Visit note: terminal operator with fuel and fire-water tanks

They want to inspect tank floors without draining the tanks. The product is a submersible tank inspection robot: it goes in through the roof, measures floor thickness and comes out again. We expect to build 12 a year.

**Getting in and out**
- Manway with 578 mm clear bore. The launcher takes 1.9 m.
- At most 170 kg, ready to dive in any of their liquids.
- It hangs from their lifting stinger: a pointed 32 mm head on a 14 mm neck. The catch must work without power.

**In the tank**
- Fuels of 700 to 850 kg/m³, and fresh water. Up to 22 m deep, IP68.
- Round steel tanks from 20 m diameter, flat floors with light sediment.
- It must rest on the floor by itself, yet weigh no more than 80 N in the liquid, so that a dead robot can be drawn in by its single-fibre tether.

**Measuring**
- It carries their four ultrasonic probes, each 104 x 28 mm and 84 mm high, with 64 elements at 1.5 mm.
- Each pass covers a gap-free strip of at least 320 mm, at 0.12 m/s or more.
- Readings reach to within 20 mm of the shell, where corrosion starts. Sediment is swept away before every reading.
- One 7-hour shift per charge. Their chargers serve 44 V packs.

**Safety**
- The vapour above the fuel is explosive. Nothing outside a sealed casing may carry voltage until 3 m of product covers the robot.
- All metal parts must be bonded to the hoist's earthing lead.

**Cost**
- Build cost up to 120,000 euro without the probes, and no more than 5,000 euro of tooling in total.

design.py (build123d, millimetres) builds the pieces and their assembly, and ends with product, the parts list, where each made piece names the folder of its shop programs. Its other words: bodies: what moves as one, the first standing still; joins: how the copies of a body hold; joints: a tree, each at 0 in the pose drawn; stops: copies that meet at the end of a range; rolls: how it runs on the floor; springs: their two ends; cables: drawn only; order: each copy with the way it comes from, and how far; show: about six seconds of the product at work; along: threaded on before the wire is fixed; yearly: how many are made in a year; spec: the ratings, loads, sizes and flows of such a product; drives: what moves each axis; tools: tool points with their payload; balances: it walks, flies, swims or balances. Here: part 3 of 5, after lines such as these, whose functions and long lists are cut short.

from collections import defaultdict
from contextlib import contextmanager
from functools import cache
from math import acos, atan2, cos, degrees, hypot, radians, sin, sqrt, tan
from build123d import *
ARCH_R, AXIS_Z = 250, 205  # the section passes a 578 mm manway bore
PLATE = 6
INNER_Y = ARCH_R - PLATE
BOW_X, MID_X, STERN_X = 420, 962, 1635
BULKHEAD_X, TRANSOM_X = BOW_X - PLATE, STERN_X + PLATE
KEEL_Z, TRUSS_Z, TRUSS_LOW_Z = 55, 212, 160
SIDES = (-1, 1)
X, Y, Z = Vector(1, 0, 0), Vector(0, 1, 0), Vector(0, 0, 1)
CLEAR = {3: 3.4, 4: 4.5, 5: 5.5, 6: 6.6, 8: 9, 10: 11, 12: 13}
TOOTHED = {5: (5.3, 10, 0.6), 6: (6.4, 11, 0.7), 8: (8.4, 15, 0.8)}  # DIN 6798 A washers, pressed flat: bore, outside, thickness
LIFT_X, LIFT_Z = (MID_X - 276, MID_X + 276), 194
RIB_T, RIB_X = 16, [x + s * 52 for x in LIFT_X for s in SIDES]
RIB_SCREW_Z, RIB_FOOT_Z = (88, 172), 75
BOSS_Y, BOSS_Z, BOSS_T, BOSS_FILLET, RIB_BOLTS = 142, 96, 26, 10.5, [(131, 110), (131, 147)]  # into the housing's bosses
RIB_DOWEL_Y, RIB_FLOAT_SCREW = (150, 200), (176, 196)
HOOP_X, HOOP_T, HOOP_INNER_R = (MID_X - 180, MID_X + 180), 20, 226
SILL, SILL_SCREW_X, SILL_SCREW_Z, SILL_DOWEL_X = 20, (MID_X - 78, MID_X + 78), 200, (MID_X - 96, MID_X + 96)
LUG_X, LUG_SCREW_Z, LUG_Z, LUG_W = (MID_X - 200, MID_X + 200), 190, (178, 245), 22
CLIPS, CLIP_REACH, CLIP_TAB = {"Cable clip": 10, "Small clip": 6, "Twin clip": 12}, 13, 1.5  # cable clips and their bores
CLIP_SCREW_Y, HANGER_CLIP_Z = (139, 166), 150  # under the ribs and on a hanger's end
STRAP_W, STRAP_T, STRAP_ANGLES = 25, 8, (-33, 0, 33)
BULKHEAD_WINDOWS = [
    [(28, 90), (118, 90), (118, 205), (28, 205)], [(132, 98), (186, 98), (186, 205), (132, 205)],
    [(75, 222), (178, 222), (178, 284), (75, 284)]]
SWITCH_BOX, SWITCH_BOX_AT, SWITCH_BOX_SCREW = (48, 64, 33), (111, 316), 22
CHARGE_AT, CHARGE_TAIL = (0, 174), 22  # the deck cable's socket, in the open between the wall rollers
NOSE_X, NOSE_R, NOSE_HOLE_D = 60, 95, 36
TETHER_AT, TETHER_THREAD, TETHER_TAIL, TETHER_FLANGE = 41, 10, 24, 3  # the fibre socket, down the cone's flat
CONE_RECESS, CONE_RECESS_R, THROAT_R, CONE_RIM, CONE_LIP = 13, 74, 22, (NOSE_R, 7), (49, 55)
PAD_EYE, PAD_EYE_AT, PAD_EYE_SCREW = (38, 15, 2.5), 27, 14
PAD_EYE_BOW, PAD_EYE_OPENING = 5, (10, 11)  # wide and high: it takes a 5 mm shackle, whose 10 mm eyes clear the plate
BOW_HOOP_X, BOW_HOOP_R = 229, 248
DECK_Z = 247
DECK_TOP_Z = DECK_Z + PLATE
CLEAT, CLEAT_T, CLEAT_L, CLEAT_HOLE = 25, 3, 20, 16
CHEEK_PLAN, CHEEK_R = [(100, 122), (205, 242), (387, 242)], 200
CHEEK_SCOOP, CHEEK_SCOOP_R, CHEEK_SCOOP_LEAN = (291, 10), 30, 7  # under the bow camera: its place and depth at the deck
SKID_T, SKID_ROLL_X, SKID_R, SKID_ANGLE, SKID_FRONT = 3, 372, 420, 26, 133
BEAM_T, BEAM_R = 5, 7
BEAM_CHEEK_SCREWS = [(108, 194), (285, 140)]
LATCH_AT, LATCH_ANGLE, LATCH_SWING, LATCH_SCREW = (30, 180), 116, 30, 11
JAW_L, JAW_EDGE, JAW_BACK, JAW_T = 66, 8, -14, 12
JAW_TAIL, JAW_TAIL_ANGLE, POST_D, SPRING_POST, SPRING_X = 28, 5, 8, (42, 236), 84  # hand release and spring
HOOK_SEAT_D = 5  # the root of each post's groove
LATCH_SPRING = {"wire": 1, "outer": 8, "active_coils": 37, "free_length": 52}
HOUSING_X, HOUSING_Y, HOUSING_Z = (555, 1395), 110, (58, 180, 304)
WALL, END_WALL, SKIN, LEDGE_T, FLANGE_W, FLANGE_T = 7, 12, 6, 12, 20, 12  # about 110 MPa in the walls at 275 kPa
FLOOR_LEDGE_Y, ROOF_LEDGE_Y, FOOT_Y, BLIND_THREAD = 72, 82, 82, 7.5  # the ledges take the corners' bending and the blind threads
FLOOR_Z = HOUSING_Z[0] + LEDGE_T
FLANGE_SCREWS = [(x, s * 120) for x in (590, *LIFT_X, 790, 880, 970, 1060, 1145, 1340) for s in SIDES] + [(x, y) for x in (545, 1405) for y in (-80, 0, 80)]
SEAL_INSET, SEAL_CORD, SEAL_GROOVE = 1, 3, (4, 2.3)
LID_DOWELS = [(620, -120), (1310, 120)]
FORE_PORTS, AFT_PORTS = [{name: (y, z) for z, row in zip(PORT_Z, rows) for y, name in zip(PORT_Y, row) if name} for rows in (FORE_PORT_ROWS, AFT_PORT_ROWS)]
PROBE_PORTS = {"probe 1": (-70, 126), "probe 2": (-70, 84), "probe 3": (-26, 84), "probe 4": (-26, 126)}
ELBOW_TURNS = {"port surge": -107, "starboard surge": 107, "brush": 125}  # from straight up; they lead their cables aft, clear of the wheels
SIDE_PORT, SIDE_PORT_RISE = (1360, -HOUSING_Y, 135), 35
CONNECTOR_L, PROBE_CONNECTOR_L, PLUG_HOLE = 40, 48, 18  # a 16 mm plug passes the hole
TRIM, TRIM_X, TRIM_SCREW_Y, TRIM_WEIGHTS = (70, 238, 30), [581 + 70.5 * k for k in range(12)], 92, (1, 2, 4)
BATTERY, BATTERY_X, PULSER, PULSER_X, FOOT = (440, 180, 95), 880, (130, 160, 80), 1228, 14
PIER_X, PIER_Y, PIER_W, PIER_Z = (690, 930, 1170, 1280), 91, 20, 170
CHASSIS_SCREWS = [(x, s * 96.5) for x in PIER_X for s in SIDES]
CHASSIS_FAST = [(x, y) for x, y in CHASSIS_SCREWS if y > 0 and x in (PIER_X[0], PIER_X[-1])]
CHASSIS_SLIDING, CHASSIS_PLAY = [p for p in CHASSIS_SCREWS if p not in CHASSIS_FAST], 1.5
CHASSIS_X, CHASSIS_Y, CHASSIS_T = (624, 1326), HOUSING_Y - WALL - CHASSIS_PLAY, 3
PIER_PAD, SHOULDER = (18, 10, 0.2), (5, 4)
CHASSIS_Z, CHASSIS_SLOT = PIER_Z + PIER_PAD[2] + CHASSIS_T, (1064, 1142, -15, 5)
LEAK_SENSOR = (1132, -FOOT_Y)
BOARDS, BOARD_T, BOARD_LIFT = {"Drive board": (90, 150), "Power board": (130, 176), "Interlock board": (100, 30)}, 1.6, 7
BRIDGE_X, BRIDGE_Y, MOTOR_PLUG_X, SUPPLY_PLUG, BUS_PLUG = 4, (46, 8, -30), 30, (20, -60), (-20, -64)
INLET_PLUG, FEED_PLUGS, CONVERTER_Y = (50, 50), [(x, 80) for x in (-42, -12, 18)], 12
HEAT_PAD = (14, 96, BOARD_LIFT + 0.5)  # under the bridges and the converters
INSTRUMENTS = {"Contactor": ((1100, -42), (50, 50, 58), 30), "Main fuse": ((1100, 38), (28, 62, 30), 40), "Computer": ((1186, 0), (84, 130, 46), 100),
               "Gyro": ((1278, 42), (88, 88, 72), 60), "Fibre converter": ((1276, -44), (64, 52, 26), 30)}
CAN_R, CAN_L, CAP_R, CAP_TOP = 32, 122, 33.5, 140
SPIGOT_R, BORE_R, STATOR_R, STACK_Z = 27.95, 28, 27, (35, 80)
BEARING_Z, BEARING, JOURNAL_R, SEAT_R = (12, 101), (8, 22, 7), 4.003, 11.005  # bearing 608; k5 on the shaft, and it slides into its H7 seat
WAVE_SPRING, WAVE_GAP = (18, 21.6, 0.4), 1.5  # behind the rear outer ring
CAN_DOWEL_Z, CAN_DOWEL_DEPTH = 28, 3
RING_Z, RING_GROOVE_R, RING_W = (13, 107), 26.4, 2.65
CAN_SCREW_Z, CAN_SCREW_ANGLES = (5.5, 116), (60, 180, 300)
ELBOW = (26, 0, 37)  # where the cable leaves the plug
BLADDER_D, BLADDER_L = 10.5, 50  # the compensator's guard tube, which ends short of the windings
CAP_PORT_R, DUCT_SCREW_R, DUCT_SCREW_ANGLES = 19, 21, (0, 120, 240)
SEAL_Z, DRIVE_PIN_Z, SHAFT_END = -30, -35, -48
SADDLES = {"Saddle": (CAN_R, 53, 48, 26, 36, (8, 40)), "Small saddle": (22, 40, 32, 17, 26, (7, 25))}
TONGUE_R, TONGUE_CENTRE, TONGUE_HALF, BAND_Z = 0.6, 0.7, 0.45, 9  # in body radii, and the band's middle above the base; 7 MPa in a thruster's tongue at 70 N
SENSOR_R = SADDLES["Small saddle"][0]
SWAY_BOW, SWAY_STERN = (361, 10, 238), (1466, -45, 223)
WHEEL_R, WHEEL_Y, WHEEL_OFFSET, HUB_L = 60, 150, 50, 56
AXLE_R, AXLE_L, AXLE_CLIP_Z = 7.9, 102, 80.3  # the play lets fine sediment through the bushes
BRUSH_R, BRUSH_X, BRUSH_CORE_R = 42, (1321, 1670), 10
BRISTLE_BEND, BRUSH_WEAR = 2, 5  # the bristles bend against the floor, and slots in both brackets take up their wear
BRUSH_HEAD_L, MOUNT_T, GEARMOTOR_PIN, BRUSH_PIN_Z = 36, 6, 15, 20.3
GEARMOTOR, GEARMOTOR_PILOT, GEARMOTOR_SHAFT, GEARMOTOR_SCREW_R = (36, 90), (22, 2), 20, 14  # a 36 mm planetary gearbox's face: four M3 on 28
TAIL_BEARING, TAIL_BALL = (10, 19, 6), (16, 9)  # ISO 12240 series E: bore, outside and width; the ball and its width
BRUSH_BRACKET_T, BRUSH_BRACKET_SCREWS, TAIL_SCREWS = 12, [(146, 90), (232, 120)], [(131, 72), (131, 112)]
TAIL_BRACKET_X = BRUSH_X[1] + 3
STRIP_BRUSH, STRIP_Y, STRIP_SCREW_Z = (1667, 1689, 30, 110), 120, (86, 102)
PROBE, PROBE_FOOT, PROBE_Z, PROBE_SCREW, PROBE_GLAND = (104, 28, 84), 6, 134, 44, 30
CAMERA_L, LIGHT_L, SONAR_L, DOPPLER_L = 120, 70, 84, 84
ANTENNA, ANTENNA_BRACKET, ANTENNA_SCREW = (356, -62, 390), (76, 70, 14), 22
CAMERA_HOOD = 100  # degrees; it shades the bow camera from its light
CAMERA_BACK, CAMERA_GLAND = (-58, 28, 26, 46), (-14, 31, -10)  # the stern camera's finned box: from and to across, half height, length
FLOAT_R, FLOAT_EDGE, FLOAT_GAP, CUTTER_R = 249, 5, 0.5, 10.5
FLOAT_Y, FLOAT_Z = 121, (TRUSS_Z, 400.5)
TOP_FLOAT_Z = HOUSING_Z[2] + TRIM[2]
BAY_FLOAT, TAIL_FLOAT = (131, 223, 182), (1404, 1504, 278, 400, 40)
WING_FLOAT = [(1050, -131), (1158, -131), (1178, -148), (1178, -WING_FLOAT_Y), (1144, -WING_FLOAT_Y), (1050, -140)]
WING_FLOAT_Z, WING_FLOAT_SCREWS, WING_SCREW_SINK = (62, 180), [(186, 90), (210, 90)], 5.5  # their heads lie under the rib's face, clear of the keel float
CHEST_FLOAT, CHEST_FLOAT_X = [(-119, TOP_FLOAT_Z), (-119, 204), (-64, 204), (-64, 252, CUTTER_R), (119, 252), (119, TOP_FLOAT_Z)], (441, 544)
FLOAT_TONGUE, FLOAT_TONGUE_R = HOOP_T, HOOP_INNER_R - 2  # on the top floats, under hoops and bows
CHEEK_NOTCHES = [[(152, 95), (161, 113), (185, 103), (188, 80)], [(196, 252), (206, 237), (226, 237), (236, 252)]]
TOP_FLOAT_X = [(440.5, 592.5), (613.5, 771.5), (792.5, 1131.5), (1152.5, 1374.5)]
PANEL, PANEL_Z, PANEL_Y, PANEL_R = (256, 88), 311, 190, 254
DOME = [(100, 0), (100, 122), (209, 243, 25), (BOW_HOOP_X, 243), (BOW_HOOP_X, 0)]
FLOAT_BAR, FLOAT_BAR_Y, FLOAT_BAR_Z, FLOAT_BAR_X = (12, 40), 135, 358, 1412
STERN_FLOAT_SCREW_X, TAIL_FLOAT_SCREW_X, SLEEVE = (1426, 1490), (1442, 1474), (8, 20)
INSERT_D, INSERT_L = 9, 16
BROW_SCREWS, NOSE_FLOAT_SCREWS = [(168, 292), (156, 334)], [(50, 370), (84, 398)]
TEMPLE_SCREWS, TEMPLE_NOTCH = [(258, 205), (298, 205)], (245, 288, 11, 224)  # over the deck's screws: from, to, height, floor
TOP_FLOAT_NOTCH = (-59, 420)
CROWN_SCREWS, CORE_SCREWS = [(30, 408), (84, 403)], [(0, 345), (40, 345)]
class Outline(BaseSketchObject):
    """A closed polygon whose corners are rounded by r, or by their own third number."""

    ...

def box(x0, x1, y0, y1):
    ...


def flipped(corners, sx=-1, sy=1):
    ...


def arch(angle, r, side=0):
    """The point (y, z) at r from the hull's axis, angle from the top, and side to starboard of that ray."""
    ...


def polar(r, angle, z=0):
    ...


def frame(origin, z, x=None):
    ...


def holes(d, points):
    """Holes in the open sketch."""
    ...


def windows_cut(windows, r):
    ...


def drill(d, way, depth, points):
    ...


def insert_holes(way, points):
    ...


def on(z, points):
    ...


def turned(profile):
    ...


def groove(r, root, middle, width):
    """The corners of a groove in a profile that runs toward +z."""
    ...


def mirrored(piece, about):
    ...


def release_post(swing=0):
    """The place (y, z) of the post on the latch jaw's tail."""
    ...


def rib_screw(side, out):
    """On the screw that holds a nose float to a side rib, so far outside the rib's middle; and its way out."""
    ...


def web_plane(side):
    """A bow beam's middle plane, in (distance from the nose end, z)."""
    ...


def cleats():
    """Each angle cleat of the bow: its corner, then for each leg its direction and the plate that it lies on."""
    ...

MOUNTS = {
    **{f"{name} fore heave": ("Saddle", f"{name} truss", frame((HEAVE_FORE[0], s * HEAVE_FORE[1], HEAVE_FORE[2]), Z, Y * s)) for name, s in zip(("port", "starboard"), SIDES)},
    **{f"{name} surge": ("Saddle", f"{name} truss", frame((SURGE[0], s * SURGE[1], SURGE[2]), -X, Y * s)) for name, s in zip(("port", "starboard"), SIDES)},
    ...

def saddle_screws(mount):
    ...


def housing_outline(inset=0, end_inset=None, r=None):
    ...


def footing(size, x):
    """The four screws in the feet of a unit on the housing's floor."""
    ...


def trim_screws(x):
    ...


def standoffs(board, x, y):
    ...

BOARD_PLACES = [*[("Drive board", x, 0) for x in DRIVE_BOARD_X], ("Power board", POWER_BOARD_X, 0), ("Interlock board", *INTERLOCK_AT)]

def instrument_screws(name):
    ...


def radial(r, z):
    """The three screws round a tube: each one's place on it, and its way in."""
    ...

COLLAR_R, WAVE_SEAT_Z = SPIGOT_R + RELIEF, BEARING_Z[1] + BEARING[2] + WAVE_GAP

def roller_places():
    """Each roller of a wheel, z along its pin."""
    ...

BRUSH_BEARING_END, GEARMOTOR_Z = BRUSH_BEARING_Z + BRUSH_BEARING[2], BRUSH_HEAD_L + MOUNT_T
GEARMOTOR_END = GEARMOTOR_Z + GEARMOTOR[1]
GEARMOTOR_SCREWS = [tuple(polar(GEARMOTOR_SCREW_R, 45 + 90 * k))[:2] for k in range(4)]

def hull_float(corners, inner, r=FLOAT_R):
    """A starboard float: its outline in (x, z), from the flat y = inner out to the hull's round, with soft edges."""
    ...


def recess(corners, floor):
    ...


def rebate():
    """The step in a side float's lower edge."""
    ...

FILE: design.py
def aft_float(tail):
    low, top = FLOAT_Z
    start = HOOP_X[1] + HOOP_T / 2 + FLOAT_GAP
    with BuildPart() as part:
        add(hull_float([(start, top), (start, low), *tail], FLOAT_Y))
        add(recess([(start - 20, low - 20), (start + 32, low - 20), (start + 32, LUG_Z[1] + 2, CUTTER_R), (start - 20, LUG_Z[1] + 2)], INNER_Y - LUG_W - 3), mode=Mode.SUBTRACT)
        add(rebate(), mode=Mode.SUBTRACT)
        drill(8.2, Z, 16, [(RIB_X[2], y, low) for y in RIB_DOWEL_Y])
    return part.part


def make_port_aft_float():
    low, top = FLOAT_Z
    end = TOP_FLOAT_X[3][1]
    return mirrored(aft_float([(1326, low), (1336, 322, CUTTER_R), (end, 330), (end, top)]), Plane.XZ)


def make_starboard_aft_float():
    low, top = FLOAT_Z
    end = TOP_FLOAT_X[3][1]
    return aft_float([(1400, low), (1400, 368), (end, 368, CUTTER_R), (end, top)])


def panel_outline(grow=0):
    length, height = PANEL
    return [(*c, 14 + grow) for c in box(-length / 2 - grow, length / 2 + grow, PANEL_Z - height / 2 - grow, PANEL_Z + height / 2 + grow)]


def make_middle_float():
    low, top = FLOAT_Z
    half = (HOOP_X[1] - HOOP_X[0] - HOOP_T) / 2 - FLOAT_GAP
    with BuildPart() as part:
        add(hull_float(box(-half, half, low, top), FLOAT_Y))
        add(recess(panel_outline(0.3), PANEL_Y), mode=Mode.SUBTRACT)
        for s in SIDES:
            add(recess(flipped([(half - 40, low - 20), (half + 20, low - 20), (half + 20, 250), (half - 40, 250, CUTTER_R)], s), 218), mode=Mode.SUBTRACT)
        drill(8.2, Z, 16, [(x - MID_X, INNER_Y - SILL / 2, low) for x in SILL_DOWEL_X])
    return part.part


def make_panel_float():
    return hull_float(panel_outline(), PANEL_Y, PANEL_R)


def pad(x0, x1, y0, y1, low):
    """A block whose top is the hull's round, with soft edges."""
    with BuildPart() as part:
        with BuildSketch(Plane.XY.offset(low)):
            Outline(box(x0, x1, y0, y1))
        extrude(amount=AXIS_Z + ARCH_R - low)
        with Locations(frame((0, 0, AXIS_Z), X, -Z)):
            Cylinder(FLOAT_R, 4000, mode=Mode.INTERSECT)
        fillet(part.faces().filter_by(GeomType.CYLINDER)[0].edges(), FLOAT_EDGE - 2)
    return part.part


def top_float(bay, tongues=()):
    """The middle strap lies in its groove and holds it on the trim blocks. tongues: the ends, -1 fore and 1 aft, that reach under a hoop or bow."""
    x0, x1 = TOP_FLOAT_X[bay]
    half, edge = STRAP_W / 2 + FLOAT_GAP, FLOAT_Y - 1
    with BuildPart() as part:
        add(pad(x0, x1, half, edge, TOP_FLOAT_Z))
        add(pad(x0, x1, -edge, -half, TOP_FLOAT_Z))
        with BuildSketch(Plane.XY.offset(TOP_FLOAT_Z)):
            Outline(box(x0, x1, -half, half))
        extrude(amount=AXIS_Z + ARCH_R - STRAP_T - TOP_FLOAT_Z)
        for s in tongues:
            root = TOP_FLOAT_X[bay][s > 0]
            with BuildSketch(Plane.XY.offset(TOP_FLOAT_Z)):
                Outline(box(root, root + s * FLOAT_TONGUE, -edge, edge))
            extrude(amount=AXIS_Z + round(sqrt(FLOAT_TONGUE_R**2 - edge**2)) - TOP_FLOAT_Z)
    return part.part


def make_first_top_float():
    with BuildPart() as part:
        add(top_float(0))
        with BuildSketch(Plane.XY.offset(TOP_FLOAT_NOTCH[1])):
            with Locations((TOP_FLOAT_X[0][0] - 4, TOP_FLOAT_NOTCH[0])):
                Circle(CUTTER_R + 1)
        extrude(amount=ARCH_R, mode=Mode.SUBTRACT)
    return part.part


def make_second_top_float():
    return top_float(1, SIDES)


def make_third_top_float():
    return top_float(2)


def make_fourth_top_float():
    return top_float(3, [-1])


def sleeve_holes(way, points):
    """The screws clamp through sleeves, and their washers keep the foam."""
    drill(SLEEVE[0] + 0.5, way, SLEEVE[1], points)
    drill(16, way, 80, [Vector(p) + way * SLEEVE[1] for p in points])


def make_stern_float():
    inner, x = FLOAT_BAR_Y + FLOAT_BAR[0], SWAY_STERN[0]
    with BuildPart() as part:
        add(hull_float([(1404, 300), (1424, 300, CUTTER_R), (1424, 268), (x, 292, 40), (x + 46, 262, 14), (1612, 262), (1612, 394), (1404, 394)], inner))
        sleeve_holes(Y, [(x, inner, FLOAT_BAR_Z) for x in STERN_FLOAT_SCREW_X])
    return part.part


def make_tail_float():
    x0, x1, low, top, inner = TAIL_FLOAT
    with BuildPart() as part:
        with BuildSketch(Plane.XZ.offset(-FLOAT_BAR_Y)):
            Outline(box(x0, x1, low, top), 8)
        extrude(amount=FLOAT_BAR_Y - inner)
        sleeve_holes(-Y, [(x, FLOAT_BAR_Y, FLOAT_BAR_Z) for x in TAIL_FLOAT_SCREW_X])
    return part.part


def make_bay_float():
    """Roofs the port surge thruster's bay"""
    inner, outer, low = BAY_FLOAT
    with BuildPart() as part:
        with Locations((0, (inner + outer) / 2, low)):
            Box(HOOP_X[1] - HOOP_X[0] - HOOP_T - 2 * FLOAT_GAP, outer - inner, FLOAT_Z[0] - low, align=(Align.CENTER, Align.CENTER, Align.MIN))
    return part.part


def make_wing_float():
    """Fills the room behind the port tray's aft wing."""
    with BuildPart() as part:
        with BuildSketch(Plane.XY.offset(WING_FLOAT_Z[0])):
            Outline(WING_FLOAT)
        extrude(amount=WING_FLOAT_Z[1] - WING_FLOAT_Z[0])
        insert_holes(-X, [(RIB_X[2] - RIB_T / 2, *p) for p in flipped(WING_FLOAT_SCREWS)])
    return part.part


def make_chest_float():
    """Hangs under the first top float, ahead of the housing."""
    with BuildPart() as part:
        with BuildSketch(Plane.YZ.offset(CHEST_FLOAT_X[0])):
            Outline(CHEST_FLOAT)
        extrude(amount=CHEST_FLOAT_X[1] - CHEST_FLOAT_X[0])
    return part.part


def make_keel_float():
    """Lies between two ribs, screwed to one; the gap at the other takes its paint."""
    half = (RIB_X[1] - RIB_X[0] - RIB_T) / 2
    with BuildPart() as part:
        with BuildSketch(Plane.XZ.offset(-BOSS_Y - 1)):
            Outline(box(-half, half - 2 * FLOAT_GAP, 88, TRUSS_Z - 2), 10)
        extrude(amount=-83)
        fillet(part.faces().sort_by(Axis.Y)[-1].edges(), FLOAT_EDGE)
        insert_holes(X, [(-half, *RIB_FLOAT_SCREW)])
    return part.part


def dome_float(corners):
    """The part of the bow's dome that lies behind this outline in (y, z)."""
    with BuildPart() as part:
        with BuildSketch(Plane.XY.offset(AXIS_Z)):
            Outline(DOME)
        revolve(axis=Axis((0, 0, AXIS_Z), X))
        with BuildSketch(Plane.YZ):
            Outline(corners)
        extrude(amount=BOW_HOOP_X + 1, mode=Mode.INTERSECT)
    return part.part


def nose_float(inboard):
    with BuildPart() as part:
        add(dome_float([(15, 296), *inboard, arch(26, 270), arch(33, 270, -4), arch(33, 100, -4)]))
        with BuildSketch(Plane.YZ.offset(BOW_HOOP_X - 22)):
            Outline([arch(33, 222, 10), arch(33, 222, -26) + (CUTTER_R,), arch(33, 280, -26), arch(33, 280, 10)])
        extrude(amount=-100, mode=Mode.SUBTRACT)
        insert_holes(-X, [(BOW_HOOP_X, *p) for p in NOSE_FLOAT_SCREWS])
        point, out = rib_screw(1, -PLATE / 2)
        insert_holes(-out, [point])
    return part.part


def make_starboard_nose_float():
    return nose_float([(22, 470)])


def make_port_nose_float():
    """It is cut back for the pinger."""
    return mirrored(nose_float([(18, 388), (58, 398, 14), (66, 470)]), Plane.XZ)


def make_brow_float():
    low = DECK_TOP_Z + FLOAT_GAP
    with BuildPart() as part:
        add(dome_float(flipped([(141, low), (207, low), (207, low + 28, CUTTER_R), (260, low + 28), arch(33, 290, 31), arch(33, 216, 31) + (CUTTER_R,), arch(33, 216, 5), arch(33, 188, 5)])))
        insert_holes(-X, [(BOW_HOOP_X, *p) for p in flipped(BROW_SCREWS)])
    return part.part


def make_temple_float():
    """Notched for the port sonar and for the bow thruster's jet."""
    x0, x1 = BOW_HOOP_X + PLATE + FLOAT_GAP, BULKHEAD_X - FLOAT_GAP
    corners = [(x0, DECK_TOP_Z), (318, DECK_TOP_Z), (334, 282, 20), (x1 - 16, 278), (x1 - 16, 298), (358, 302, 30), (320, 334, 30), (324, 366, 14), (x1 - 28, 378), (x1 - 28, 398), (x0, 398)]
    with BuildPart() as part:
        add(mirrored(hull_float(corners, 142, BOW_HOOP_R - 2), Plane.XZ))
        start, end, high, floor = TEMPLE_NOTCH
        add(mirrored(recess([(*c, CUTTER_R) for c in box(start, end, DECK_TOP_Z - 2 * high, DECK_TOP_Z + high)], floor), Plane.XZ), mode=Mode.SUBTRACT)
        insert_holes(Z, on(DECK_TOP_Z, flipped(TEMPLE_SCREWS, 1, -1)))
    return part.part


def make_crown_float():
    with BuildPart() as part:
        add(pad(BOW_HOOP_X + PLATE + 1, BULKHEAD_X, PLATE / 2 + 1, 113, 392))
        insert_holes(-X, [(BULKHEAD_X, *p) for p in CROWN_SCREWS])
    return part.part


def make_core_float():
    with BuildPart() as part:
        with BuildSketch(Plane.XY.offset(290)):
            Outline(box(BOW_HOOP_X + PLATE + 6, BULKHEAD_X, -20, 56), 6)
        extrude(amount=100)
        fillet(part.faces().sort_by(Axis.Z)[-1].edges(), FLOAT_EDGE)
        insert_holes(-X, [(BULKHEAD_X, *p) for p in CORE_SCREWS])
    return part.part


def cheek_float():
    """Drawn on the starboard beam's plane: x along the beam, y up, -z outward."""
    web = web_plane(1)
    plan = [web.to_local_coords(Vector(*p, 0)) for p in CHEEK_PLAN]
    start, end, top = plan[0].X, plan[2].X, DECK_Z - FLOAT_GAP
    with BuildPart() as part:
        with BuildSketch(Plane.XZ):
            Outline([(start, -BEAM_T / 2), (start, plan[0].Z, 2 * FLOAT_EDGE), (plan[1].X, plan[1].Z, CHEEK_R), (end, plan[2].Z), (end, -BEAM_T / 2)])
        extrude(amount=-top)
        fillet(part.faces().sort_by(Axis.Y)[-1].edges().filter_by(lambda e: e.center().Z < -BEAM_T and e.center().X < end - 5), FLOAT_EDGE)
        with BuildSketch():
            Outline([(start - 1, 0), (end + 1, 0), (end + 1, 61), (264, 61, 300), (start - 1, 152)])
            Outline([(end + 1, 186), (end - 52, 186, 30), (end - 68, 232, 30), (end - 68, top + 1), (end + 1, top + 1)])
            for first, *floor, last in CHEEK_NOTCHES:
                Outline([first, *[(*p, CUTTER_R) for p in floor], last])
        extrude(amount=-120, mode=Mode.SUBTRACT)
        insert_holes(-Z, on(-BEAM_T / 2, BEAM_CHEEK_SCREWS))
    return part.part


def make_starboard_cheek_float():
    x, depth = CHEEK_SCOOP
    with BuildPart() as part:
        add(cheek_float())
        with Locations(web_plane(1).location.inverse() * Pos(x, CHEEK_PLAN[2][1] - depth + CHEEK_SCOOP_R, DECK_Z) * Rot(CHEEK_SCOOP_LEAN, 0, 0)):
            Cylinder(CHEEK_SCOOP_R, DECK_Z, mode=Mode.SUBTRACT)
    return part.part


def make_port_cheek_float():
    return mirrored(cheek_float(), Plane.XY)


# ================================================================ Bought parts
HEADS = {"ISO4762": {3: (5.5, 3), 4: (7, 4), 5: (8.5, 5), 6: (10, 6), 8: (13, 8)}, "ISO7380": {3: (5.7, 1.65), 4: (7.6, 2.2), 5: (9.5, 2.75), 6: (10.5, 3.3), 8: (14, 4.4)}}


def hexagon(across_flats, z0, z1, mode=Mode.ADD):
    add(Solid.extrude(Pos(0, 0, z0) * Face(Wire.make_polygon([polar(across_flats / sqrt(3), 60 * k) for k in range(6)])), Z * (z1 - z0)), mode=mode)


def stepped(*steps):
    """A solid round body from rows of (diameter, from, to)."""
    return turned([(0, steps[0][1]), *[(d / 2, z) for d, *ends in steps for z in ends], (0, steps[-1][2])])


def ring(bore, outside, z0, z1):
    return turned(box(bore / 2, outside / 2, z0, z1))


@cache
def make_screw(standard, size, length):
    tip = [(0, -length), (size / 2 - 0.4, -length), (size / 2, 0.4 - length)]
    if standard in HEADS:
        d, top = HEADS[standard][size]
        crown = [(d / 2, top - 0.4), (d / 2 - 0.4, top)] if standard == "ISO4762" else [(d / 2, 0.15 * top), (0.4 * d, 0.6 * top), (0.25 * d, top)]
        head = [(size / 2, 0), (d / 2, 0), *crown]
    else:
        top, head = 0, [(size / 2, -0.62 * size), (1.12 * size, 0)] if standard == "ISO10642" else [(size / 2, 0)]
    with BuildPart() as part:
        add(turned([*tip, *head, (0, top)]))
        hexagon(size * {"ISO4762": 0.8, "ISO4026": 0.5}.get(standard, 0.6), top - 0.4 * size, top, Mode.SUBTRACT)
    return part.part


def make_nut(size, across_flats, height, collar=0):
    with BuildPart() as part:
        hexagon(across_flats, 0, height)
        if collar:
            Cylinder(0.46 * across_flats, height + collar, align=(Align.CENTER, Align.CENTER, Align.MIN))
        Hole(size / 2)
    return part.part


def make_toothed_washer(size):
    bore, outside, thick = TOOTHED[size]
    with BuildPart() as part:
        add(ring(bore, outside, 0, thick))
        with PolarLocations(outside / 2, 12):
            Box((outside - bore) / 2, 0.4, 2 * thick, mode=Mode.SUBTRACT)
    return part.part


def make_shoulder_screw():
    d, length = SHOULDER
    with BuildPart() as part:
        add(stepped((4, -length - 8, -length), (d, -length, 0), (9, 0, 4)))
        hexagon(2.5, 2, 4, Mode.SUBTRACT)
    return part.part


def make_e_clip(bore, outside, thick):
    with BuildPart() as part:
        add(ring(bore, outside, 0, thick))
        Box(outside, 0.85 * bore, 2 * thick, align=(Align.MIN, Align.CENTER, Align.CENTER), mode=Mode.SUBTRACT)
    return part.part


def make_o_ring(bore, cord):
    return Torus((bore + cord) / 2, cord / 2)

def make_lid_seal():
    with BuildPart() as part:
        extrude(housing_outline(SEAL_INSET - SEAL_CORD / 2) - housing_outline(SEAL_INSET + SEAL_CORD / 2), amount=SEAL_CORD)
        fillet(part.edges().filter_by(lambda e: e.bounding_box().size.Z < 1), SEAL_CORD / 2 - 0.1)
    return part.part


def make_shaft_seal():
    return turned([(3.95, 0), (9.04, 0), (9.04, 7), (7.8, 7), (7.8, 2), (5.6, 2), (5.6, 6), (3.95, 6)])


def make_bearing_ring(size, inner):
    """The row of balls is drawn as a band in the outer ring, which runs in the inner ring's race"""
    bore, outside, width = size
    land = bore / 2 + 0.16 * (outside - bore)
    seat, gap, play = (bore / 2, 0, 0) if inner else (outside / 2, 0.3, 0.03)
    return turned([(seat, 0), (land + gap, 0), *groove(land + gap, land - 0.75 + play, width / 2, 3 - 2 * play), (land + gap, width), (seat, width)])


def make_tail_bearing():
    _, outside, width = TAIL_BEARING
    with BuildPart() as part:
        Cylinder(outside / 2 + 0.04, width)
        chamfer(part.edges().filter_by(GeomType.CIRCLE), 0.4)
        Sphere(TAIL_BALL[0] / 2 + 0.02, mode=Mode.SUBTRACT)
    return part.part


def make_tail_bearing_ball():
    d, width = TAIL_BALL
    with BuildPart() as part:
        Sphere(d / 2)
        Cylinder(d, width, mode=Mode.INTERSECT)
        Hole(TAIL_BEARING[0] / 2)
    return part.part


def make_wave_spring():
    """Three waves, drawn 0.2 into the cap that they press on."""
    bore, outside, thick = WAVE_SPRING
    rise = (WAVE_GAP + 0.2 - thick) / 2
    with BuildPart() as wave:
        for angle in range(0, 121, 15):
            with BuildSketch(Plane.XZ.rotated((0, 0, angle))):
                low = rise * (1 - cos(radians(3 * angle)))
                Outline(box(bore / 2, outside / 2, low, low + thick))
        loft(ruled=True)
    with BuildPart() as part:
        with PolarLocations(0, 3):
            add(wave.part)
    return part.part


def make_stator():
    z0, z1 = STACK_Z
    return turned([(15, z0), (17, z0), (17, z0 - 7, 2), (24.5, z0 - 7, 2), (24.5, z0), (STATOR_R, z0), (STATOR_R, z1), (24.5, z1), (24.5, z1 + 7, 2), (17, z1 + 7, 2), (17, z1), (15, z1)])


def make_band(name):
    r = SADDLES[name][0]
    with BuildPart() as part:
        for grow, mode in ((0.8, Mode.ADD), (0, Mode.SUBTRACT)):
            big, small, turn = r + grow, TONGUE_R * r + grow, degrees(acos((1 - TONGUE_R) / TONGUE_CENTRE))
            with BuildSketch():
                Circle(big)
                with Locations((TONGUE_CENTRE * r, 0)):
                    Circle(small)
                Outline([tuple(polar(big, s * turn))[:2] for s in SIDES] + [tuple(polar(small, -s * turn) + X * TONGUE_CENTRE * r)[:2] for s in SIDES])
            extrude(amount=5.5, both=True, mode=mode)
        with PolarLocations(r, 7, 180 + degrees(14 / r), degrees(21 / r)):
            Box(4, 1.2, 6, mode=Mode.SUBTRACT)
        worm = Plane(origin=(-r - 4.2, 3, 0), z_dir=-Y, x_dir=Z)
        with Locations(worm):
            Cylinder(4, 16)
        with BuildSketch(worm.offset(8)):
            RegularPolygon(3.2, 6, major_radius=False)
        extrude(amount=6)
        with Locations(worm.offset(14)):
            Box(8, 1, 3, mode=Mode.SUBTRACT)
    return part.part


def make_connector(length):
    with BuildPart() as part:
        add(stepped((12, -12, 0), (15, 0, 16), (16, 16, length - 6), (12, length - 6, length)))
        hexagon(17, 0, 6)
    return part.part


def make_charge_connector():
    with BuildPart() as part:
        add(stepped((10, -CHARGE_TAIL, -PLATE), (12, -PLATE, 0), (15, 0, 12), (18, 12, 30)))
        hexagon(17, 0, 6)
    return part.part


def make_probe_connector():
    with BuildPart() as part:
        add(stepped((24, -12, 0), (27, 0, 14), (32, 14, 34), (22, 34, 42), (12, 42, PROBE_CONNECTOR_L)))
        hexagon(30, 0, 8)
    return part.part


def make_tether_socket():
    """Its mouth stands proud of the cone, so that the plug's sleeve is free all round; the robot's own lead is plugged in behind."""
    with BuildPart() as part:
        add(stepped((10, -TETHER_TAIL, -TETHER_THREAD), (12, -TETHER_THREAD, 0), (18, 0, 1)))
        hexagon(14, 0, TETHER_FLANGE)
    return part.part


def make_tether_cap():
    return turned([(0, 0), (5, 0), *groove(5, 4, 4, 2), (5, 7, 1), (0, 7)])


def make_pad_eye():
    (length, width, thick), (wide, high) = PAD_EYE, PAD_EYE_OPENING
    leg, shoulder = (wide + PAD_EYE_BOW) / 2, thick + high - wide / 2
    with BuildPart() as part:
        with BuildLine(Plane.XZ):
            Line((-leg, 0), (-leg, shoulder))
            ThreePointArc((-leg, shoulder), (0, shoulder + leg), (leg, shoulder))
            Line((leg, shoulder), (leg, 0))
        with BuildSketch():
            with Locations((-leg, 0)):
                Circle(PAD_EYE_BOW / 2)
        sweep()
        with BuildSketch():
            RectangleRounded(length, width, 4)
            holes(CLEAR[4], [(s * PAD_EYE_SCREW, 0) for s in SIDES])
        extrude(amount=thick)
    return part.part


def make_post(thread_length, hook, length):
    """A spring's anchor post, with a groove for the hook."""
    r = POST_D / 2
    return turned([(0, -thread_length), (2.5, -thread_length), (2.5, 0), (r, 0), *groove(r, HOOK_SEAT_D / 2, hook, 3), (r, length - 1), (r - 1, length), (0, length)])


SPRING_WAY = Vector(0, *SPRING_POST) - Vector(0, *release_post())
HOOK_REACH = HOOK_SEAT_D / 2 + LATCH_SPRING["wire"]  # the hooks go round the posts' far sides
SPRING_START, SPRING_L = Vector(SPRING_X, *release_post()) - SPRING_WAY.normalized() * HOOK_REACH, SPRING_WAY.length + 2 * HOOK_REACH
JAW_BACK_X = NOSE_X - CONE_RECESS + 0.1 + JAW_T


def make_latch_spring():
    """Its length is taken over the hooks."""
    wire, outer = LATCH_SPRING["wire"], LATCH_SPRING["outer"]
    mean = outer - wire
    with BuildPart() as part:
        add(ring(mean - wire, outer, outer, SPRING_L - outer))
        for end, way in ((0, 1), (SPRING_L, -1)):
            with Locations(frame((0, 0, end + way * outer), Y)):
                Cylinder(wire / 2, mean)
            with Locations(frame((0, 0, end + way * outer / 2), X, Y)):
                Torus(mean / 2, wire / 2)
    return part.part


def make_switch_box():
    """The stop button faces inboard, where the tank's wall can't knock it."""
    width, height, depth = SWITCH_BOX
    with BuildPart() as part:
        with BuildSketch():
            RectangleRounded(width, height, 4)
        extrude(amount=depth)
        chamfer(part.faces().sort_by(Axis.Z)[-1].edges(), 1.5)
        add(stepped((12, -12, 0)))
        drill(5, Z, 10, [(0, s * SWITCH_BOX_SCREW, 0) for s in SIDES])
    return part.part


def make_stop_button():
    return turned([(0, 0), (7, 0), (7, 8), (13, 8), (13, 16, 5), (0, 16)])


def make_leak_sensor():
    """Its prism hangs over the ledge, into the lowest part of the housing."""
    with BuildPart() as part:
        with BuildSketch(Plane.YZ):
            Outline([(-6, 0), (12, 0), (18, -5), (24, 0), (24, 16), (8, 16), (8, 4), (-6, 4)])
        extrude(amount=7, both=True)
        drill(CLEAR[5], Z, 4, [(0, 0, 0)])
    return part.part


def make_heat_pad():
    with BuildPart() as part:
        Box(*HEAT_PAD, align=(Align.CENTER, Align.CENTER, Align.MIN))
    return part.part


def make_pier_pad():
    with BuildPart() as part:
        Box(*PIER_PAD, align=(Align.CENTER, Align.CENTER, Align.MIN))
        Hole(3)
    return part.part


def make_elbow_connector():
    with BuildPart() as part:
        add(stepped((12, -12, 0), (15, 0, 22), (18, 22, ELBOW[2] + 9)))
        hexagon(17, 0, 6)
        with Locations(frame((0, 0, ELBOW[2]), X)):
            Cylinder(7.5, ELBOW[0], align=(Align.CENTER, Align.CENTER, Align.MIN))
    return part.part


def make_fitting(size, across_flats, d, length):
    """A part that screws into a port: compensator, pressure switch, sensor or plug."""
    with BuildPart() as part:
        add(stepped((size, -10, 0), (d, 0, length)))
        hexagon(across_flats, 0, 6)
    return part.part


def make_compensator():
    """Its bladder fills the head and runs on in a guard tube, down the cap's port."""
    with BuildPart() as part:
        add(make_fitting(12, 21, 20, 18))
        add(stepped((BLADDER_D, -BLADDER_L, 0)))
    return part.part


def make_pod(r, length, face_r, rim=1.5):
    """The case of a camera, light or sonar, with a gland at its back and a seat for its face."""
    return turned([(0, -12), (5, -12), (6, 0), (r - 2, 0), (r, 2), (r, length - 16), (r + rim, length - 15), (r + rim, length - 1.5), (r + rim - 1.5, length), (face_r, length), (face_r, length - 4), (0, length - 4)])


def seams(r, places):
    """The joints between the rings of a case."""
    for z in places:
        add(ring(2 * r - 1.2, 2 * r + 4, z, z + 1), mode=Mode.SUBTRACT)


def make_ranging_sonar():
    with BuildPart() as part:
        add(make_pod(SENSOR_R, SONAR_L, 17))
        with Locations((0, 0, SONAR_L)), PolarLocations(SENSOR_R, 8):
            Box(8, 1.5, 6, mode=Mode.SUBTRACT)
    return part.part


def make_light():
    """Four sunk screws hold its bezel."""
    with BuildPart() as part:
        add(make_pod(SENSOR_R, LIGHT_L, 15))
        with Locations((0, 0, LIGHT_L)), PolarLocations(18.5, 4, 45):
            Cylinder(2.6, 4, mode=Mode.SUBTRACT)
            Cylinder(2, 2, align=(Align.CENTER, Align.CENTER, Align.MAX))
            Cylinder(1, 3, mode=Mode.SUBTRACT)
    return part.part


def make_bow_camera():
    with BuildPart() as part:
        add(make_pod(CAN_R, CAMERA_L, 27))
        seams(CAN_R, (78, 88))
        with BuildSketch(Plane.XZ.rotated((0, 0, 90 - CAMERA_HOOD / 2))):
            Outline(box(CAN_R, CAN_R + 5, CAMERA_L - 14, CAMERA_L - 3))
        revolve(axis=Axis.Z, revolution_arc=CAMERA_HOOD)
        with Locations((0, 0, 83.5)), PolarLocations(CAN_R, 36):
            Box(1.6, 2, 7, mode=Mode.SUBTRACT)
    return part.part


def make_stern_camera():
    x0, x1, half, length = CAMERA_BACK
    with BuildPart() as part:
        add(make_pod(CAN_R, CAMERA_L, 27, -0.5))
        seams(CAN_R, (80, 110))
        with BuildSketch():
            Outline(box(x0, x1, -half, half), 4)
            windows_cut([box(x, x + 5, s * (half - 3), s * (half + 1)) for x in range(x0 + 8, x1 - 8, 13) for s in SIDES], 0)
        extrude(amount=-length)
        with Locations(frame(CAMERA_GLAND, -X)):
            Cylinder(6, 18, align=(Align.CENTER, Align.CENTER, Align.MIN))
    return part.part


def make_scanner():
    return turned([(0, -12), (5, -12), (6, 0), (SENSOR_R, 0), (SENSOR_R, 50), (25, 50), (25, 92, 3), (0, 92)])


def make_antenna():
    with BuildPart() as part:
        add(turned([(0, -20), (5, -20), (6, 0), (50, 0, 6), (50, 40, 28), (16, 42), (16, 40), (11, 40), (11, 42), (0, 42)]))
        drill(5, Z, 10, [(0, s * ANTENNA_SCREW, 0) for s in SIDES])
    return part.part


def make_pinger():
    with BuildPart() as part:
        add(turned([(0, 0), (16, 0), (16, 32, 4), (0, 32)]))
        drill(5, Z, 10, [(0, 0, 0)])
    return part.part


def make_probe():
    with BuildPart() as part:
        length, width, height = PROBE
        Box(length - 4, width - 3, height, align=(Align.CENTER, Align.CENTER, Align.MAX))
        chamfer(part.edges().filter_by(Axis.Z), 3)
        with Locations((0, 0, PROBE_FOOT / 2 - height)):
            Box(length, width, PROBE_FOOT)
        with Locations((PROBE_GLAND, 0, 7)):
            Cylinder(5, 14)
        drill(5, -Z, 10, [(s * PROBE_SCREW, 0, 0) for s in SIDES])
    return part.part


def make_brush():
    """Rings of bristle tufts on a tube, side by side, so that they leave no stripe. Those that stand on the floor are drawn as it flattens them"""
    length, rings, tufts = BRUSH_X[1] - BRUSH_X[0], 24, 10
    star = [tuple(polar(r, (k + shift) * 360 / tufts))[:2] for k in range(tufts) for r, shift in ((17, 0), (BRUSH_R, 0.25), (BRUSH_R, 0.75))]
    with BuildPart() as row:
        with BuildSketch():
            Outline(star)
            holes(29, [(0, 0)])
        extrude(amount=length / rings)
    with BuildPart() as part:
        add(ring(2 * BRUSH_CORE_R, 30, 0, length))
        with Locations(*[Pos(0, 0, k * length / rings) * Rot(0, 0, k * 14 + 4) for k in range(rings)]):
            add(row.part)
        drill(4, Y, 2 * BRUSH_R, [(0, -BRUSH_R, BRUSH_PIN_Z)])
        split(bisect_by=Plane.YZ.offset(BRUSH_R - BRISTLE_BEND), keep=Keep.BOTTOM)
    return part.part


def make_strip_brush():
    """Its slots let it be set back up when the bracket is set lower."""
    x0, x1, low, top = STRIP_BRUSH
    with BuildPart() as part:
        with BuildSketch():
            Outline(box(x0, x1, low, top), 2)
            with Locations(*[(TAIL_BRACKET_X + BRUSH_BRACKET_T / 2, z - BRUSH_WEAR / 2) for z in STRIP_SCREW_Z]):
                SlotCenterToCenter(BRUSH_WEAR, CLEAR[4], rotation=90, mode=Mode.SUBTRACT)
        extrude(amount=PLATE)
        with BuildSketch(Plane.XY.offset(1)):
            Outline(box(x0, x1, 0, low + 3))
        extrude(amount=PLATE - 2)
    return part.part


def make_gearmotor():
    pilot, proud = GEARMOTOR_PILOT
    with BuildPart() as part:
        add(stepped((pilot, GEARMOTOR_Z - proud, GEARMOTOR_Z), (GEARMOTOR[0], GEARMOTOR_Z, GEARMOTOR_END), (20, GEARMOTOR_END, GEARMOTOR_END + 6)))
        drill(8.1, Z, 10 + proud, [(0, 0, GEARMOTOR_Z - proud)])
        drill(3, Z, 7, on(GEARMOTOR_Z, GEARMOTOR_SCREWS))
    return part.part


def make_output(z0, z1, flat):
    """An 8 mm output shaft with a flat at its z0 end."""
    with BuildPart() as part:
        add(stepped((8, z0, z1)))
        with Locations((3, 0, z0)):
            Box(2, 8, flat, align=(Align.MIN, Align.CENTER, Align.MIN), mode=Mode.SUBTRACT)
    return part.part


def make_latch_actuator():
    with BuildPart() as part:
        add(stepped((32, 0, 66), (10, 66, 76)))
        drill(8.1, Z, 10, [(0, 0, 0)])
        drill(4, Z, 8, [(s * LATCH_SCREW, 0, 0) for s in SIDES])
    return part.part


def make_hoist_ring():
    with BuildPart() as part:
        add(stepped((10, -24, 0), (26, 0, 4), (20, 4, 13)))
        with Locations(frame((0, 0, 7.5), X)):
            Cylinder(5.5, 42)
        with BuildLine(Plane.XY.offset(7.5)):
            FilletPolyline((-14, 0), (-14, -58), (14, -58), (14, 0), radius=13.9)
        with BuildSketch(Plane(origin=(-14, 0, 7.5), z_dir=Y)):
            Circle(4.5)
        sweep()
    return part.part


def make_eye_bolt():
    with BuildPart() as part:
        add(stepped((6, -34, 0), (14, 0, 5)))
        with Locations(frame((0, 0, 15), Y)):
            Torus(11, 3)
    return part.part


def make_footed(size):
    with BuildPart() as part:
        Box(*size, align=(Align.CENTER, Align.CENTER, Align.MIN))
        fillet(part.edges().filter_by(Axis.X), 4)
        Box(size[0] + 2 * FOOT, 2 * FOOT_Y + FOOT, 4, align=(Align.CENTER, Align.CENTER, Align.MIN))
        drill(CLEAR[5], Z, 4, on(0, footing(size, 0)))
    return part.part


def make_instrument(name):
    _, size, apart = INSTRUMENTS[name]
    with BuildPart() as part:
        with BuildSketch():
            RectangleRounded(*size[:2], size[0] / 2 - 1 if size[0] == size[1] else 4)
        extrude(amount=size[2])
        drill(4, Z, 8, [(0, s * apart / 2, 0) for s in SIDES])
    return part.part


def make_cable_clip(name):
    r = CLIPS[name] / 2
    with BuildPart() as part:
        with BuildSketch(Plane.XZ):
            with Locations((CLIP_REACH, r + 2)):
                Circle(r + 1.8)
            Outline(box(-6, CLIP_REACH, 0, CLIP_TAB))
            holes(2 * r + 0.2, [(CLIP_REACH, r + 2)])
        extrude(amount=6, both=True)
        drill(5.3, Z, CLIP_TAB, [(0, 0, 0)])
    return part.part


def make_tether_grommet():
    """Lines the nose plate's hole for the fibre lead"""
    r = PLUG_HOLE / 2
    return turned([(r - 1, -0.8), (r + 1.5, -0.8), (r + 1.5, 0), (r, 0), (r, PLATE), (r - 1, PLATE)])


def make_edge_grommet():
    """Lines a cable window of the bulkhead"""
    (y0, z0), _, (y1, z1), _ = BULKHEAD_WINDOWS[0]
    with BuildPart() as part:
        for grow, depth, mode in ((0, -PLATE - 1, Mode.ADD), (3, 2, Mode.ADD), (-1.5, -PLATE - 1, Mode.SUBTRACT), (-1.5, 2, Mode.SUBTRACT)):
            with BuildSketch():
                Outline(box(y0 - grow, y1 + grow, z0 - grow, z1 + grow), 8 + grow)
            extrude(amount=depth, mode=mode)
    return part.part


# ================================================================ Assembly, step by step
# Every screw without a lock nut is set with medium threadlocker, which the joins leave out
# Against static every plate, can and case is earthed. Masked when a piece is anodised are its threads, the seats of screw heads, the floors under the pad eyes,
#   the saddles' seats and pads, the lands where bulkhead and stern plate meet the posts, the axles' seats on them, the bearings' seats, the bores of the wall rollers' ears, and the brush hub.
#   The wheel hubs' bores and pin holes are reamed after anodising, and so are bare.
#   The main path also has toothed washers, and no threadlocker: pad eye, cone, nose plate, beams, bow posts, trusses, first ribs, tub, lid; and from there stern posts and skid.
# The hoist's earthing lead is clipped to the port eye on the nose cone.
places, bodies, joins, joints, drives = defaultdict(list), defaultdict(list), [], [], []
order, fasteners, seats, windings = [], {}, {}, {}
benches = [(Location(), order)]
FITTINGS = {"depth switch 1": "Pressure switch", "depth switch 2": "Pressure switch", "pressure sensor": "Pressure sensor", "vacuum": "Vacuum plug",
            "tether": "Optical connector", **dict.fromkeys(["port aft heave", *ELBOW_TURNS], "Elbow connector"), **dict.fromkeys(PROBE_PORTS, "Probe connector")}


def here(point=(0, 0, 0)):
    return (benches[-1][0] * Pos(point)).position


def turned_way(way):
    return here(way) - here()


def copy(piece, at=Location(), body=None):
    places[piece].append(benches[-1][0] * at)
    name = f"{piece}-{len(places[piece])}"
    if body:
        bodies[body].append(name)
    return name


def step(names, way=None, travel=0, **more):
    benches[-1][1].append({"put": names, **({"from": turned_way(way), "travel": travel} if way else {}), **more})
    return names


def put(piece, at=Location(), way=None, travel=0, body=None, **more):
    return step([copy(piece, at, body)], way, travel, **more)[0]


@contextmanager
def group(name, way, travel, at=Location()):
    """Built aside in its own coordinates, then brought in."""
    benches.append((benches[-1][0] * at, []))
    yield
    steps = benches.pop()[1]
    benches[-1][1].append({"group": name, "steps": steps})
    step(["@" + name], way, travel)


def screws(kind, size, length, points, way, body=None):
    """Screws whose heads bear at the points and face that way."""
    standard = {"cap": "ISO4762", "button": "ISO7380", "flush": "ISO10642", "set": "ISO4026"}[kind]
    piece = f"{kind.title()} screw M{size}x{length}"
    fasteners[piece] = (standard, size, length)
    return step([copy(piece, frame(p, way), body) for p in points], way, length + 5)


def toothed(size, points, way):
    """Toothed washers, which bite through the anodising. Returns the places on top of them."""
    step([copy(f"Toothed washer M{size}", frame(p, way)) for p in points], way, 10)
    return [Vector(p) + way * TOOTHED[size][2] for p in points]


def earth_screws(kind, size, length, points, way):
    screws(kind, size, length, toothed(size, points, way), way)


def led_in(*path):
    """The last step's way, where one straight move doesn't do."""
    benches[-1][1][-1] = {"put": benches[-1][1][-1]["put"], "path": list(path)}


def inserts(foam, points, way):
    for name in step([copy("Float insert", frame(p, way)) for p in points], way, INSERT_L + 5):
        joins.append([name, foam, "glue"])


def clips(piece, points, out, toward, length=10):
    """Cable clips on a face that looks out, each with its loop toward one side of its screw."""
    step([copy(piece, frame(p, out, toward)) for p in points], out, 20)
    screws("cap", 5, length, [Vector(p) + out * CLIP_TAB for p in points], out)


def hinge(name, axis, at=(0, 0, 0), on="frame", **more):
    joints.append({"name": name, "type": "hinge", "on": on, "moves": name, "at": here(at), "axis": turned_way(axis), **more})


def saddled(mount, body):
    """Straps a round body into its saddle."""
    kind = MOUNTS[mount][0]
    clamp, middle = kind.replace("Saddle", "Band").replace("saddle", "band"), Pos(0, 0, SADDLES[kind][2] + BAND_Z)
    if mount == "stern camera":
        seat, band = put(kind, way=X, travel=40), put(clamp, middle, Z, 80)
    else:
        band, seat = put(clamp, middle, -Z, 100), put(kind, way=-Z, travel=100)
    joins.extend([[band, body, "clamp"], [band, seat, "clamp"]])
    return seat


def screw_saddle(mount, thick=PLATE, length=16):
    way = (MOUNTS[mount][2] * Pos(X)).position - MOUNTS[mount][2].position
    screws("button", 5, length, [p + way * thick for p in saddle_screws(mount)], way)


def bearing(z, shaft, body, way, kind="Bearing"):
    """Pressed onto its shaft by the inner ring."""
    inner, _ = step([copy(kind + " inner ring", Pos(0, 0, z), body), copy(kind + " outer ring", Pos(0, 0, z))], way, 80)
    joins.append([inner, shaft, "press"])


def radial_screws(r, z, length=8):
    for point, way in radial(r, z):
        screws("button", 3, length, [point], -way)


def thruster(name, hand, way, travel, clock=0, elbow=0):
    """clock turns the cap with its fittings, elbow the connector on it."""
    with group(name + " thruster", way, travel, MOUNTS[name][2]):
        can = put("Motor can")
        seat = saddled(name, can)
        joins.append([put("Saddle dowel", frame((CAN_R - CAN_DOWEL_DEPTH, 0, CAN_DOWEL_Z), X), X, 30), seat, "press"])
        stator = put("Stator", way=Z, travel=120)
        with group(name + " nose", -Z, 40):
            nose = put("Motor nose")
            put("Motor O-ring", Pos(0, 0, RING_Z[0]), Z, 20)
            joins.append([put("Shaft seal", Pos(0, 0, SEAL_Z), -Z, 20), nose, "press"])
        radial_screws(CAN_R, CAN_SCREW_Z[0])
        with group(name + " rotor", Z, 180):
            shaft = put("Motor shaft", body=name)
            rotor = put("Rotor", way=Z, travel=80, body=name)
            bearing(BEARING_Z[0], shaft, name, -Z)
            bearing(BEARING_Z[1], shaft, name, Z)
        put("Bearing spring", Pos(0, 0, WAVE_SEAT_Z - WAVE_GAP), Z, 20)
        with group(name + " cap", Z, 40, Rot(0, 0, clock)):
            put("Motor cap", Rot(0, 0, 180 if clock % 120 else 0))
            put("Motor O-ring", Pos(0, 0, RING_Z[1]), -Z, 20)
            plug = Pos(0, CAP_PORT_R, CAP_TOP) * Rot(0, 0, elbow)
            put("Elbow connector", plug, Z, 20)
            seats[name] = benches[-1][0] * plug * frame(ELBOW, X)
            windings[name] = benches[-1][0] * Pos(0, CAP_PORT_R, 0)
            put("Compensator", Pos(0, -CAP_PORT_R, CAP_TOP), Z, BLADDER_L + 10)
        radial_screws(CAP_R, CAN_SCREW_Z[1], 10)
        pin = put("Drive pin", frame((-8, 0, DRIVE_PIN_Z), X), -X, 20, name)
        put("Duct", way=-Z, travel=60)
        screws("cap", 3, 10, [polar(DUCT_SCREW_R, a, -10) for a in DUCT_SCREW_ANGLES], -Z)
        put(hand + " propeller", way=-Z, travel=40, body=name)
        screws("button", 4, 12, [(0, 0, SHAFT_END - 6)], -Z, name)  # the pin drives the propeller both ways; this screw only keeps it on
        joins.extend([[stator, can, "glue"], [rotor, shaft, "glue"], [pin, shaft, "press"]])
        hinge(name, Z)
        drives.append({"joint": name, "by": [stator, rotor], "rated": 0.4, "peak": 0.55, "speed": 18000})


def sensor(mount, case, face, way, travel):
    with group(mount, way, travel, MOUNTS[mount][2]):
        unit = step([copy(case), copy(face)])
        seats[mount] = benches[-1][0] * (frame(CAMERA_GLAND, X) if case == "Stern camera" else frame((0, 0, -12), -Z))
        saddled(mount, unit[0])


def omniwheel(name, at, way):
    with group(name, way, 140, at):
        put("Axle")
        with group(name + " hub", Z, 110, Pos(0, 0, WHEEL_OFFSET)):
            hub = put("Wheel hub", body=name)
            for s in SIDES:
                joins.append([put("Wheel bush", frame((0, 0, s * HUB_L / 2), Z * -s), Z * s, 20, name), hub, "press"])
            for k, place in enumerate(roller_places(), 1):
                out, along = [(place * Pos(v)).position - place.position for v in (X, Z)]
                put("Wheel roller", place, out, 40, f"{name} roller {k}")
                joins.append([put("Wheel pin", place * Pos(0, 0, -30), along, 80, name), hub, "press"])
                hinge(f"{name} roller {k}", along, place.position, name)
        put("Axle clip", Pos(0, 0, AXLE_CLIP_Z + 0.05), -X, 30)
        hinge(name, Z)
    put("Axle nut", at * frame((0, 0, -PLATE), -Z), -way, 25)


def fit_cleats(*plates, only=None):
    """The cleats that join these two plates. only: the one that they are screwed to now; they go on with the second."""
    for corner, a, first, b, second in cleats():
        if {first or "Nose rib", second} == set(plates):
            if only in (None, second):
                put("Cleat", frame(corner, a.cross(b), a), a if (first, second) == ("Nose rib", "Bow hoop") else a + b, 12)
            for leg, out, plate in sorted([(a, b, first), (b, a, second)], key=lambda row: row[2] == "Skid"):
                if only not in (None, plate):
                    continue
                if plate != "Skid":
                    fasten, length = (earth_screws, 10) if "Skid" in plates else (screws, 8)
                    fasten("cap", 5, length, [corner + leg * CLEAT_HOLE + out * CLEAT_T], out)
                    continue
                # The skid is too thin to tap: a round head below, a lock nut above.
                down, (below, above) = (out, (CLEAT_T, -SKID_T)) if out.Z < 0 else (-out, (-SKID_T, CLEAT_T))
                earth_screws("button", 5, 16, [corner + leg * CLEAT_HOLE + out * below], down)
                put("Lock nut", frame(toothed(5, [corner + leg * CLEAT_HOLE + out * above], -down)[0], -down), -down, 12)


def port(name, at):
    """A connector or fitting in the housing's wall, with the places where its leads start."""
    piece = FITTINGS.get(name, "Bulkhead connector")
    put(piece, at, (at * Pos(Z)).position - at.position, 20)
    seats[name + " port"] = at * (frame(ELBOW, X) if piece == "Elbow connector" else Pos(0, 0, PROBE_CONNECTOR_L if name in PROBE_PORTS else CONNECTOR_L))
    seats[name + " inside"] = at * frame((0, 0, -12 if "connector" in piece else -10), -Z)


def build_housing():
    low, rim, top = HOUSING_Z
    tub = put("Housing tub", Pos(0, 0, rim))
    for x, way, spots in ((HOUSING_X[0], -X, FORE_PORTS), (HOUSING_X[1], X, PROBE_PORTS | AFT_PORTS)):
        for name, spot in spots.items():
            port(name, frame((x, *spot), way, Z) * Rot(0, 0, ELBOW_TURNS.get(name, 0)))
    port("port aft heave", frame(SIDE_PORT, -Y, X) * Rot(0, 0, SIDE_PORT_RISE))
    for piece, size, x in (("Battery", BATTERY, BATTERY_X), ("Pulser", PULSER, PULSER_X)):
        put(piece, Pos(x, 0, FLOOR_Z), Z, 130)
        screws("cap", 5, 10, on(FLOOR_Z + 4, footing(size, x)), Z)
    put("Leak sensor", Pos(*LEAK_SENSOR, FLOOR_Z), Z, 130)
    screws("cap", 5, 10, [(*LEAK_SENSOR, FLOOR_Z + 4)], Z)
    joins.extend([name, tub, "glue"] for name in step([copy("Pier pad", Pos(*p, PIER_Z)) for p in CHASSIS_SCREWS], Z, 20))
    with group("chassis", Z, 60, Pos(0, 0, CHASSIS_Z)):
        chassis = put("Chassis")
        for piece, x, y in BOARD_PLACES:
            joins.extend([name, chassis, "press"] for name in step([copy("Standoff", Pos(*p, -CHASSIS_T)) for p in standoffs(piece, x, y)], -Z, 15))
            under = {"Drive board": Pos(x + BRIDGE_X, BRIDGE_Y[1]), "Power board": Pos(x, CONVERTER_Y) * Rot(0, 0, 90)}
            if piece in under:
                joins.append([put("Heat pad", under[piece], Z, 20), chassis, "glue"])
            put(piece, Pos(x, y, BOARD_LIFT), Z, 20)
            screws("button", 3, 8, on(BOARD_LIFT + BOARD_T, standoffs(piece, x, y)), Z)
        for name, (at, _, _) in INSTRUMENTS.items():
            put(name, Pos(*at, 0), Z, 30)
            screws("button", 4, 8, on(-CHASSIS_T, instrument_screws(name)), -Z)
    screws("button", 4, 12, on(CHASSIS_Z, CHASSIS_FAST), Z)
    step([copy("Wave washer", Pos(*p, CHASSIS_Z)) for p in CHASSIS_SLIDING], Z, 15)
    step([copy("Shoulder screw", Pos(*p, PIER_Z + SHOULDER[1])) for p in CHASSIS_SLIDING], Z, 20)
    joins.extend([name, tub, "press"] for name in step([copy("Lid dowel", Pos(*p, rim - FLANGE_T)) for p in LID_DOWELS], Z, 20))
    put("Lid seal", Pos(0, 0, rim - SEAL_GROOVE[1]), Z, 100)
    put("Housing lid", Pos(0, 0, rim) * Rot(180, 0, 0), Z, 130)
    earth_screws("cap", 6, 20, on(rim + FLANGE_T, FLANGE_SCREWS[:1]), Z)
    screws("cap", 6, 20, on(rim + FLANGE_T, FLANGE_SCREWS[1:]), Z)
    heavy, light = [[x for k, x in enumerate(TRIM_X) if (k in TRIM_WEIGHTS) == steel] for steel in (True, False)]
    step([copy("Trim weight", Pos(x, 0, top)) for x in heavy], Z, 40)
    screws("flush", 5, 35, on(top + TRIM[2], [p for x in heavy for p in trim_screws(x)]), Z)
    screws("cap", 5, 6, on(top, [p for x in light for p in trim_screws(x)]), Z)
    step([copy("Trim float", Pos(x, 0, top)) for x in light], Z, 40)


def side_turn(s):
    return Rot(0, 0, 90 - s * 90)


def build_ribs():
    for s in SIDES:
        for k, x in enumerate(RIB_X):
            with group(f"rib {k + 1} {'port' if s < 0 else 'starboard'}", Y * s, 40, frame((x, 0, 0), X * s, Y * s)):
                rib = put("Rib")
                if k in (1, 2):
                    joins.extend([name, rib, "press"] for name in step([copy("Float dowel", frame((y, TRUSS_Z - 12, 0), Y)) for y in RIB_DOWEL_Y], Y, 20))
            out = X * SIDES[k % 2]
            fasten = earth_screws if k == 0 else screws
            fasten("cap", 8, 30, [Vector(x, s * y, z) + out * RIB_T / 2 for y, z in RIB_BOLTS], out)
    foam("Wing float", [(RIB_X[2] - RIB_T / 2, *p) for p in flipped(WING_FLOAT_SCREWS)], X, -X, 30)
    screws("cap", 5, 25, [(RIB_X[2] + RIB_T / 2 - WING_SCREW_SINK, *p) for p in flipped(WING_FLOAT_SCREWS)], X)
    led_in(X * 35, Y * -80)
    for k, (x, s) in enumerate([(x, s) for x in LIFT_X for s in SIDES], 1):
        end = (RIB_X[1] - RIB_X[0] - RIB_T) / 2
        with group(f"keel float {k}", Y * s, 130, Pos(x, 0, 0) * side_turn(s)):
            inserts(put("Dark keel float" if (x, s) == (LIFT_X[1], -1) else "Keel float"), [(-end, *RIB_FLOAT_SCREW)], -X)
        screws("cap", 5, 30, [(x - s * (end + RIB_T), s * RIB_FLOAT_SCREW[0], RIB_FLOAT_SCREW[1])], X * -s)
    clips("Cable clip", [(RIB_X[0], -CLIP_SCREW_Y[0], RIB_FOOT_Z)], -Z, Y)
    clips("Cable clip", on(RIB_FOOT_Z, [(RIB_X[0], CLIP_SCREW_Y[1])] + [(x, CLIP_SCREW_Y[0]) for x in RIB_X[:2]]), -Z, -Y)
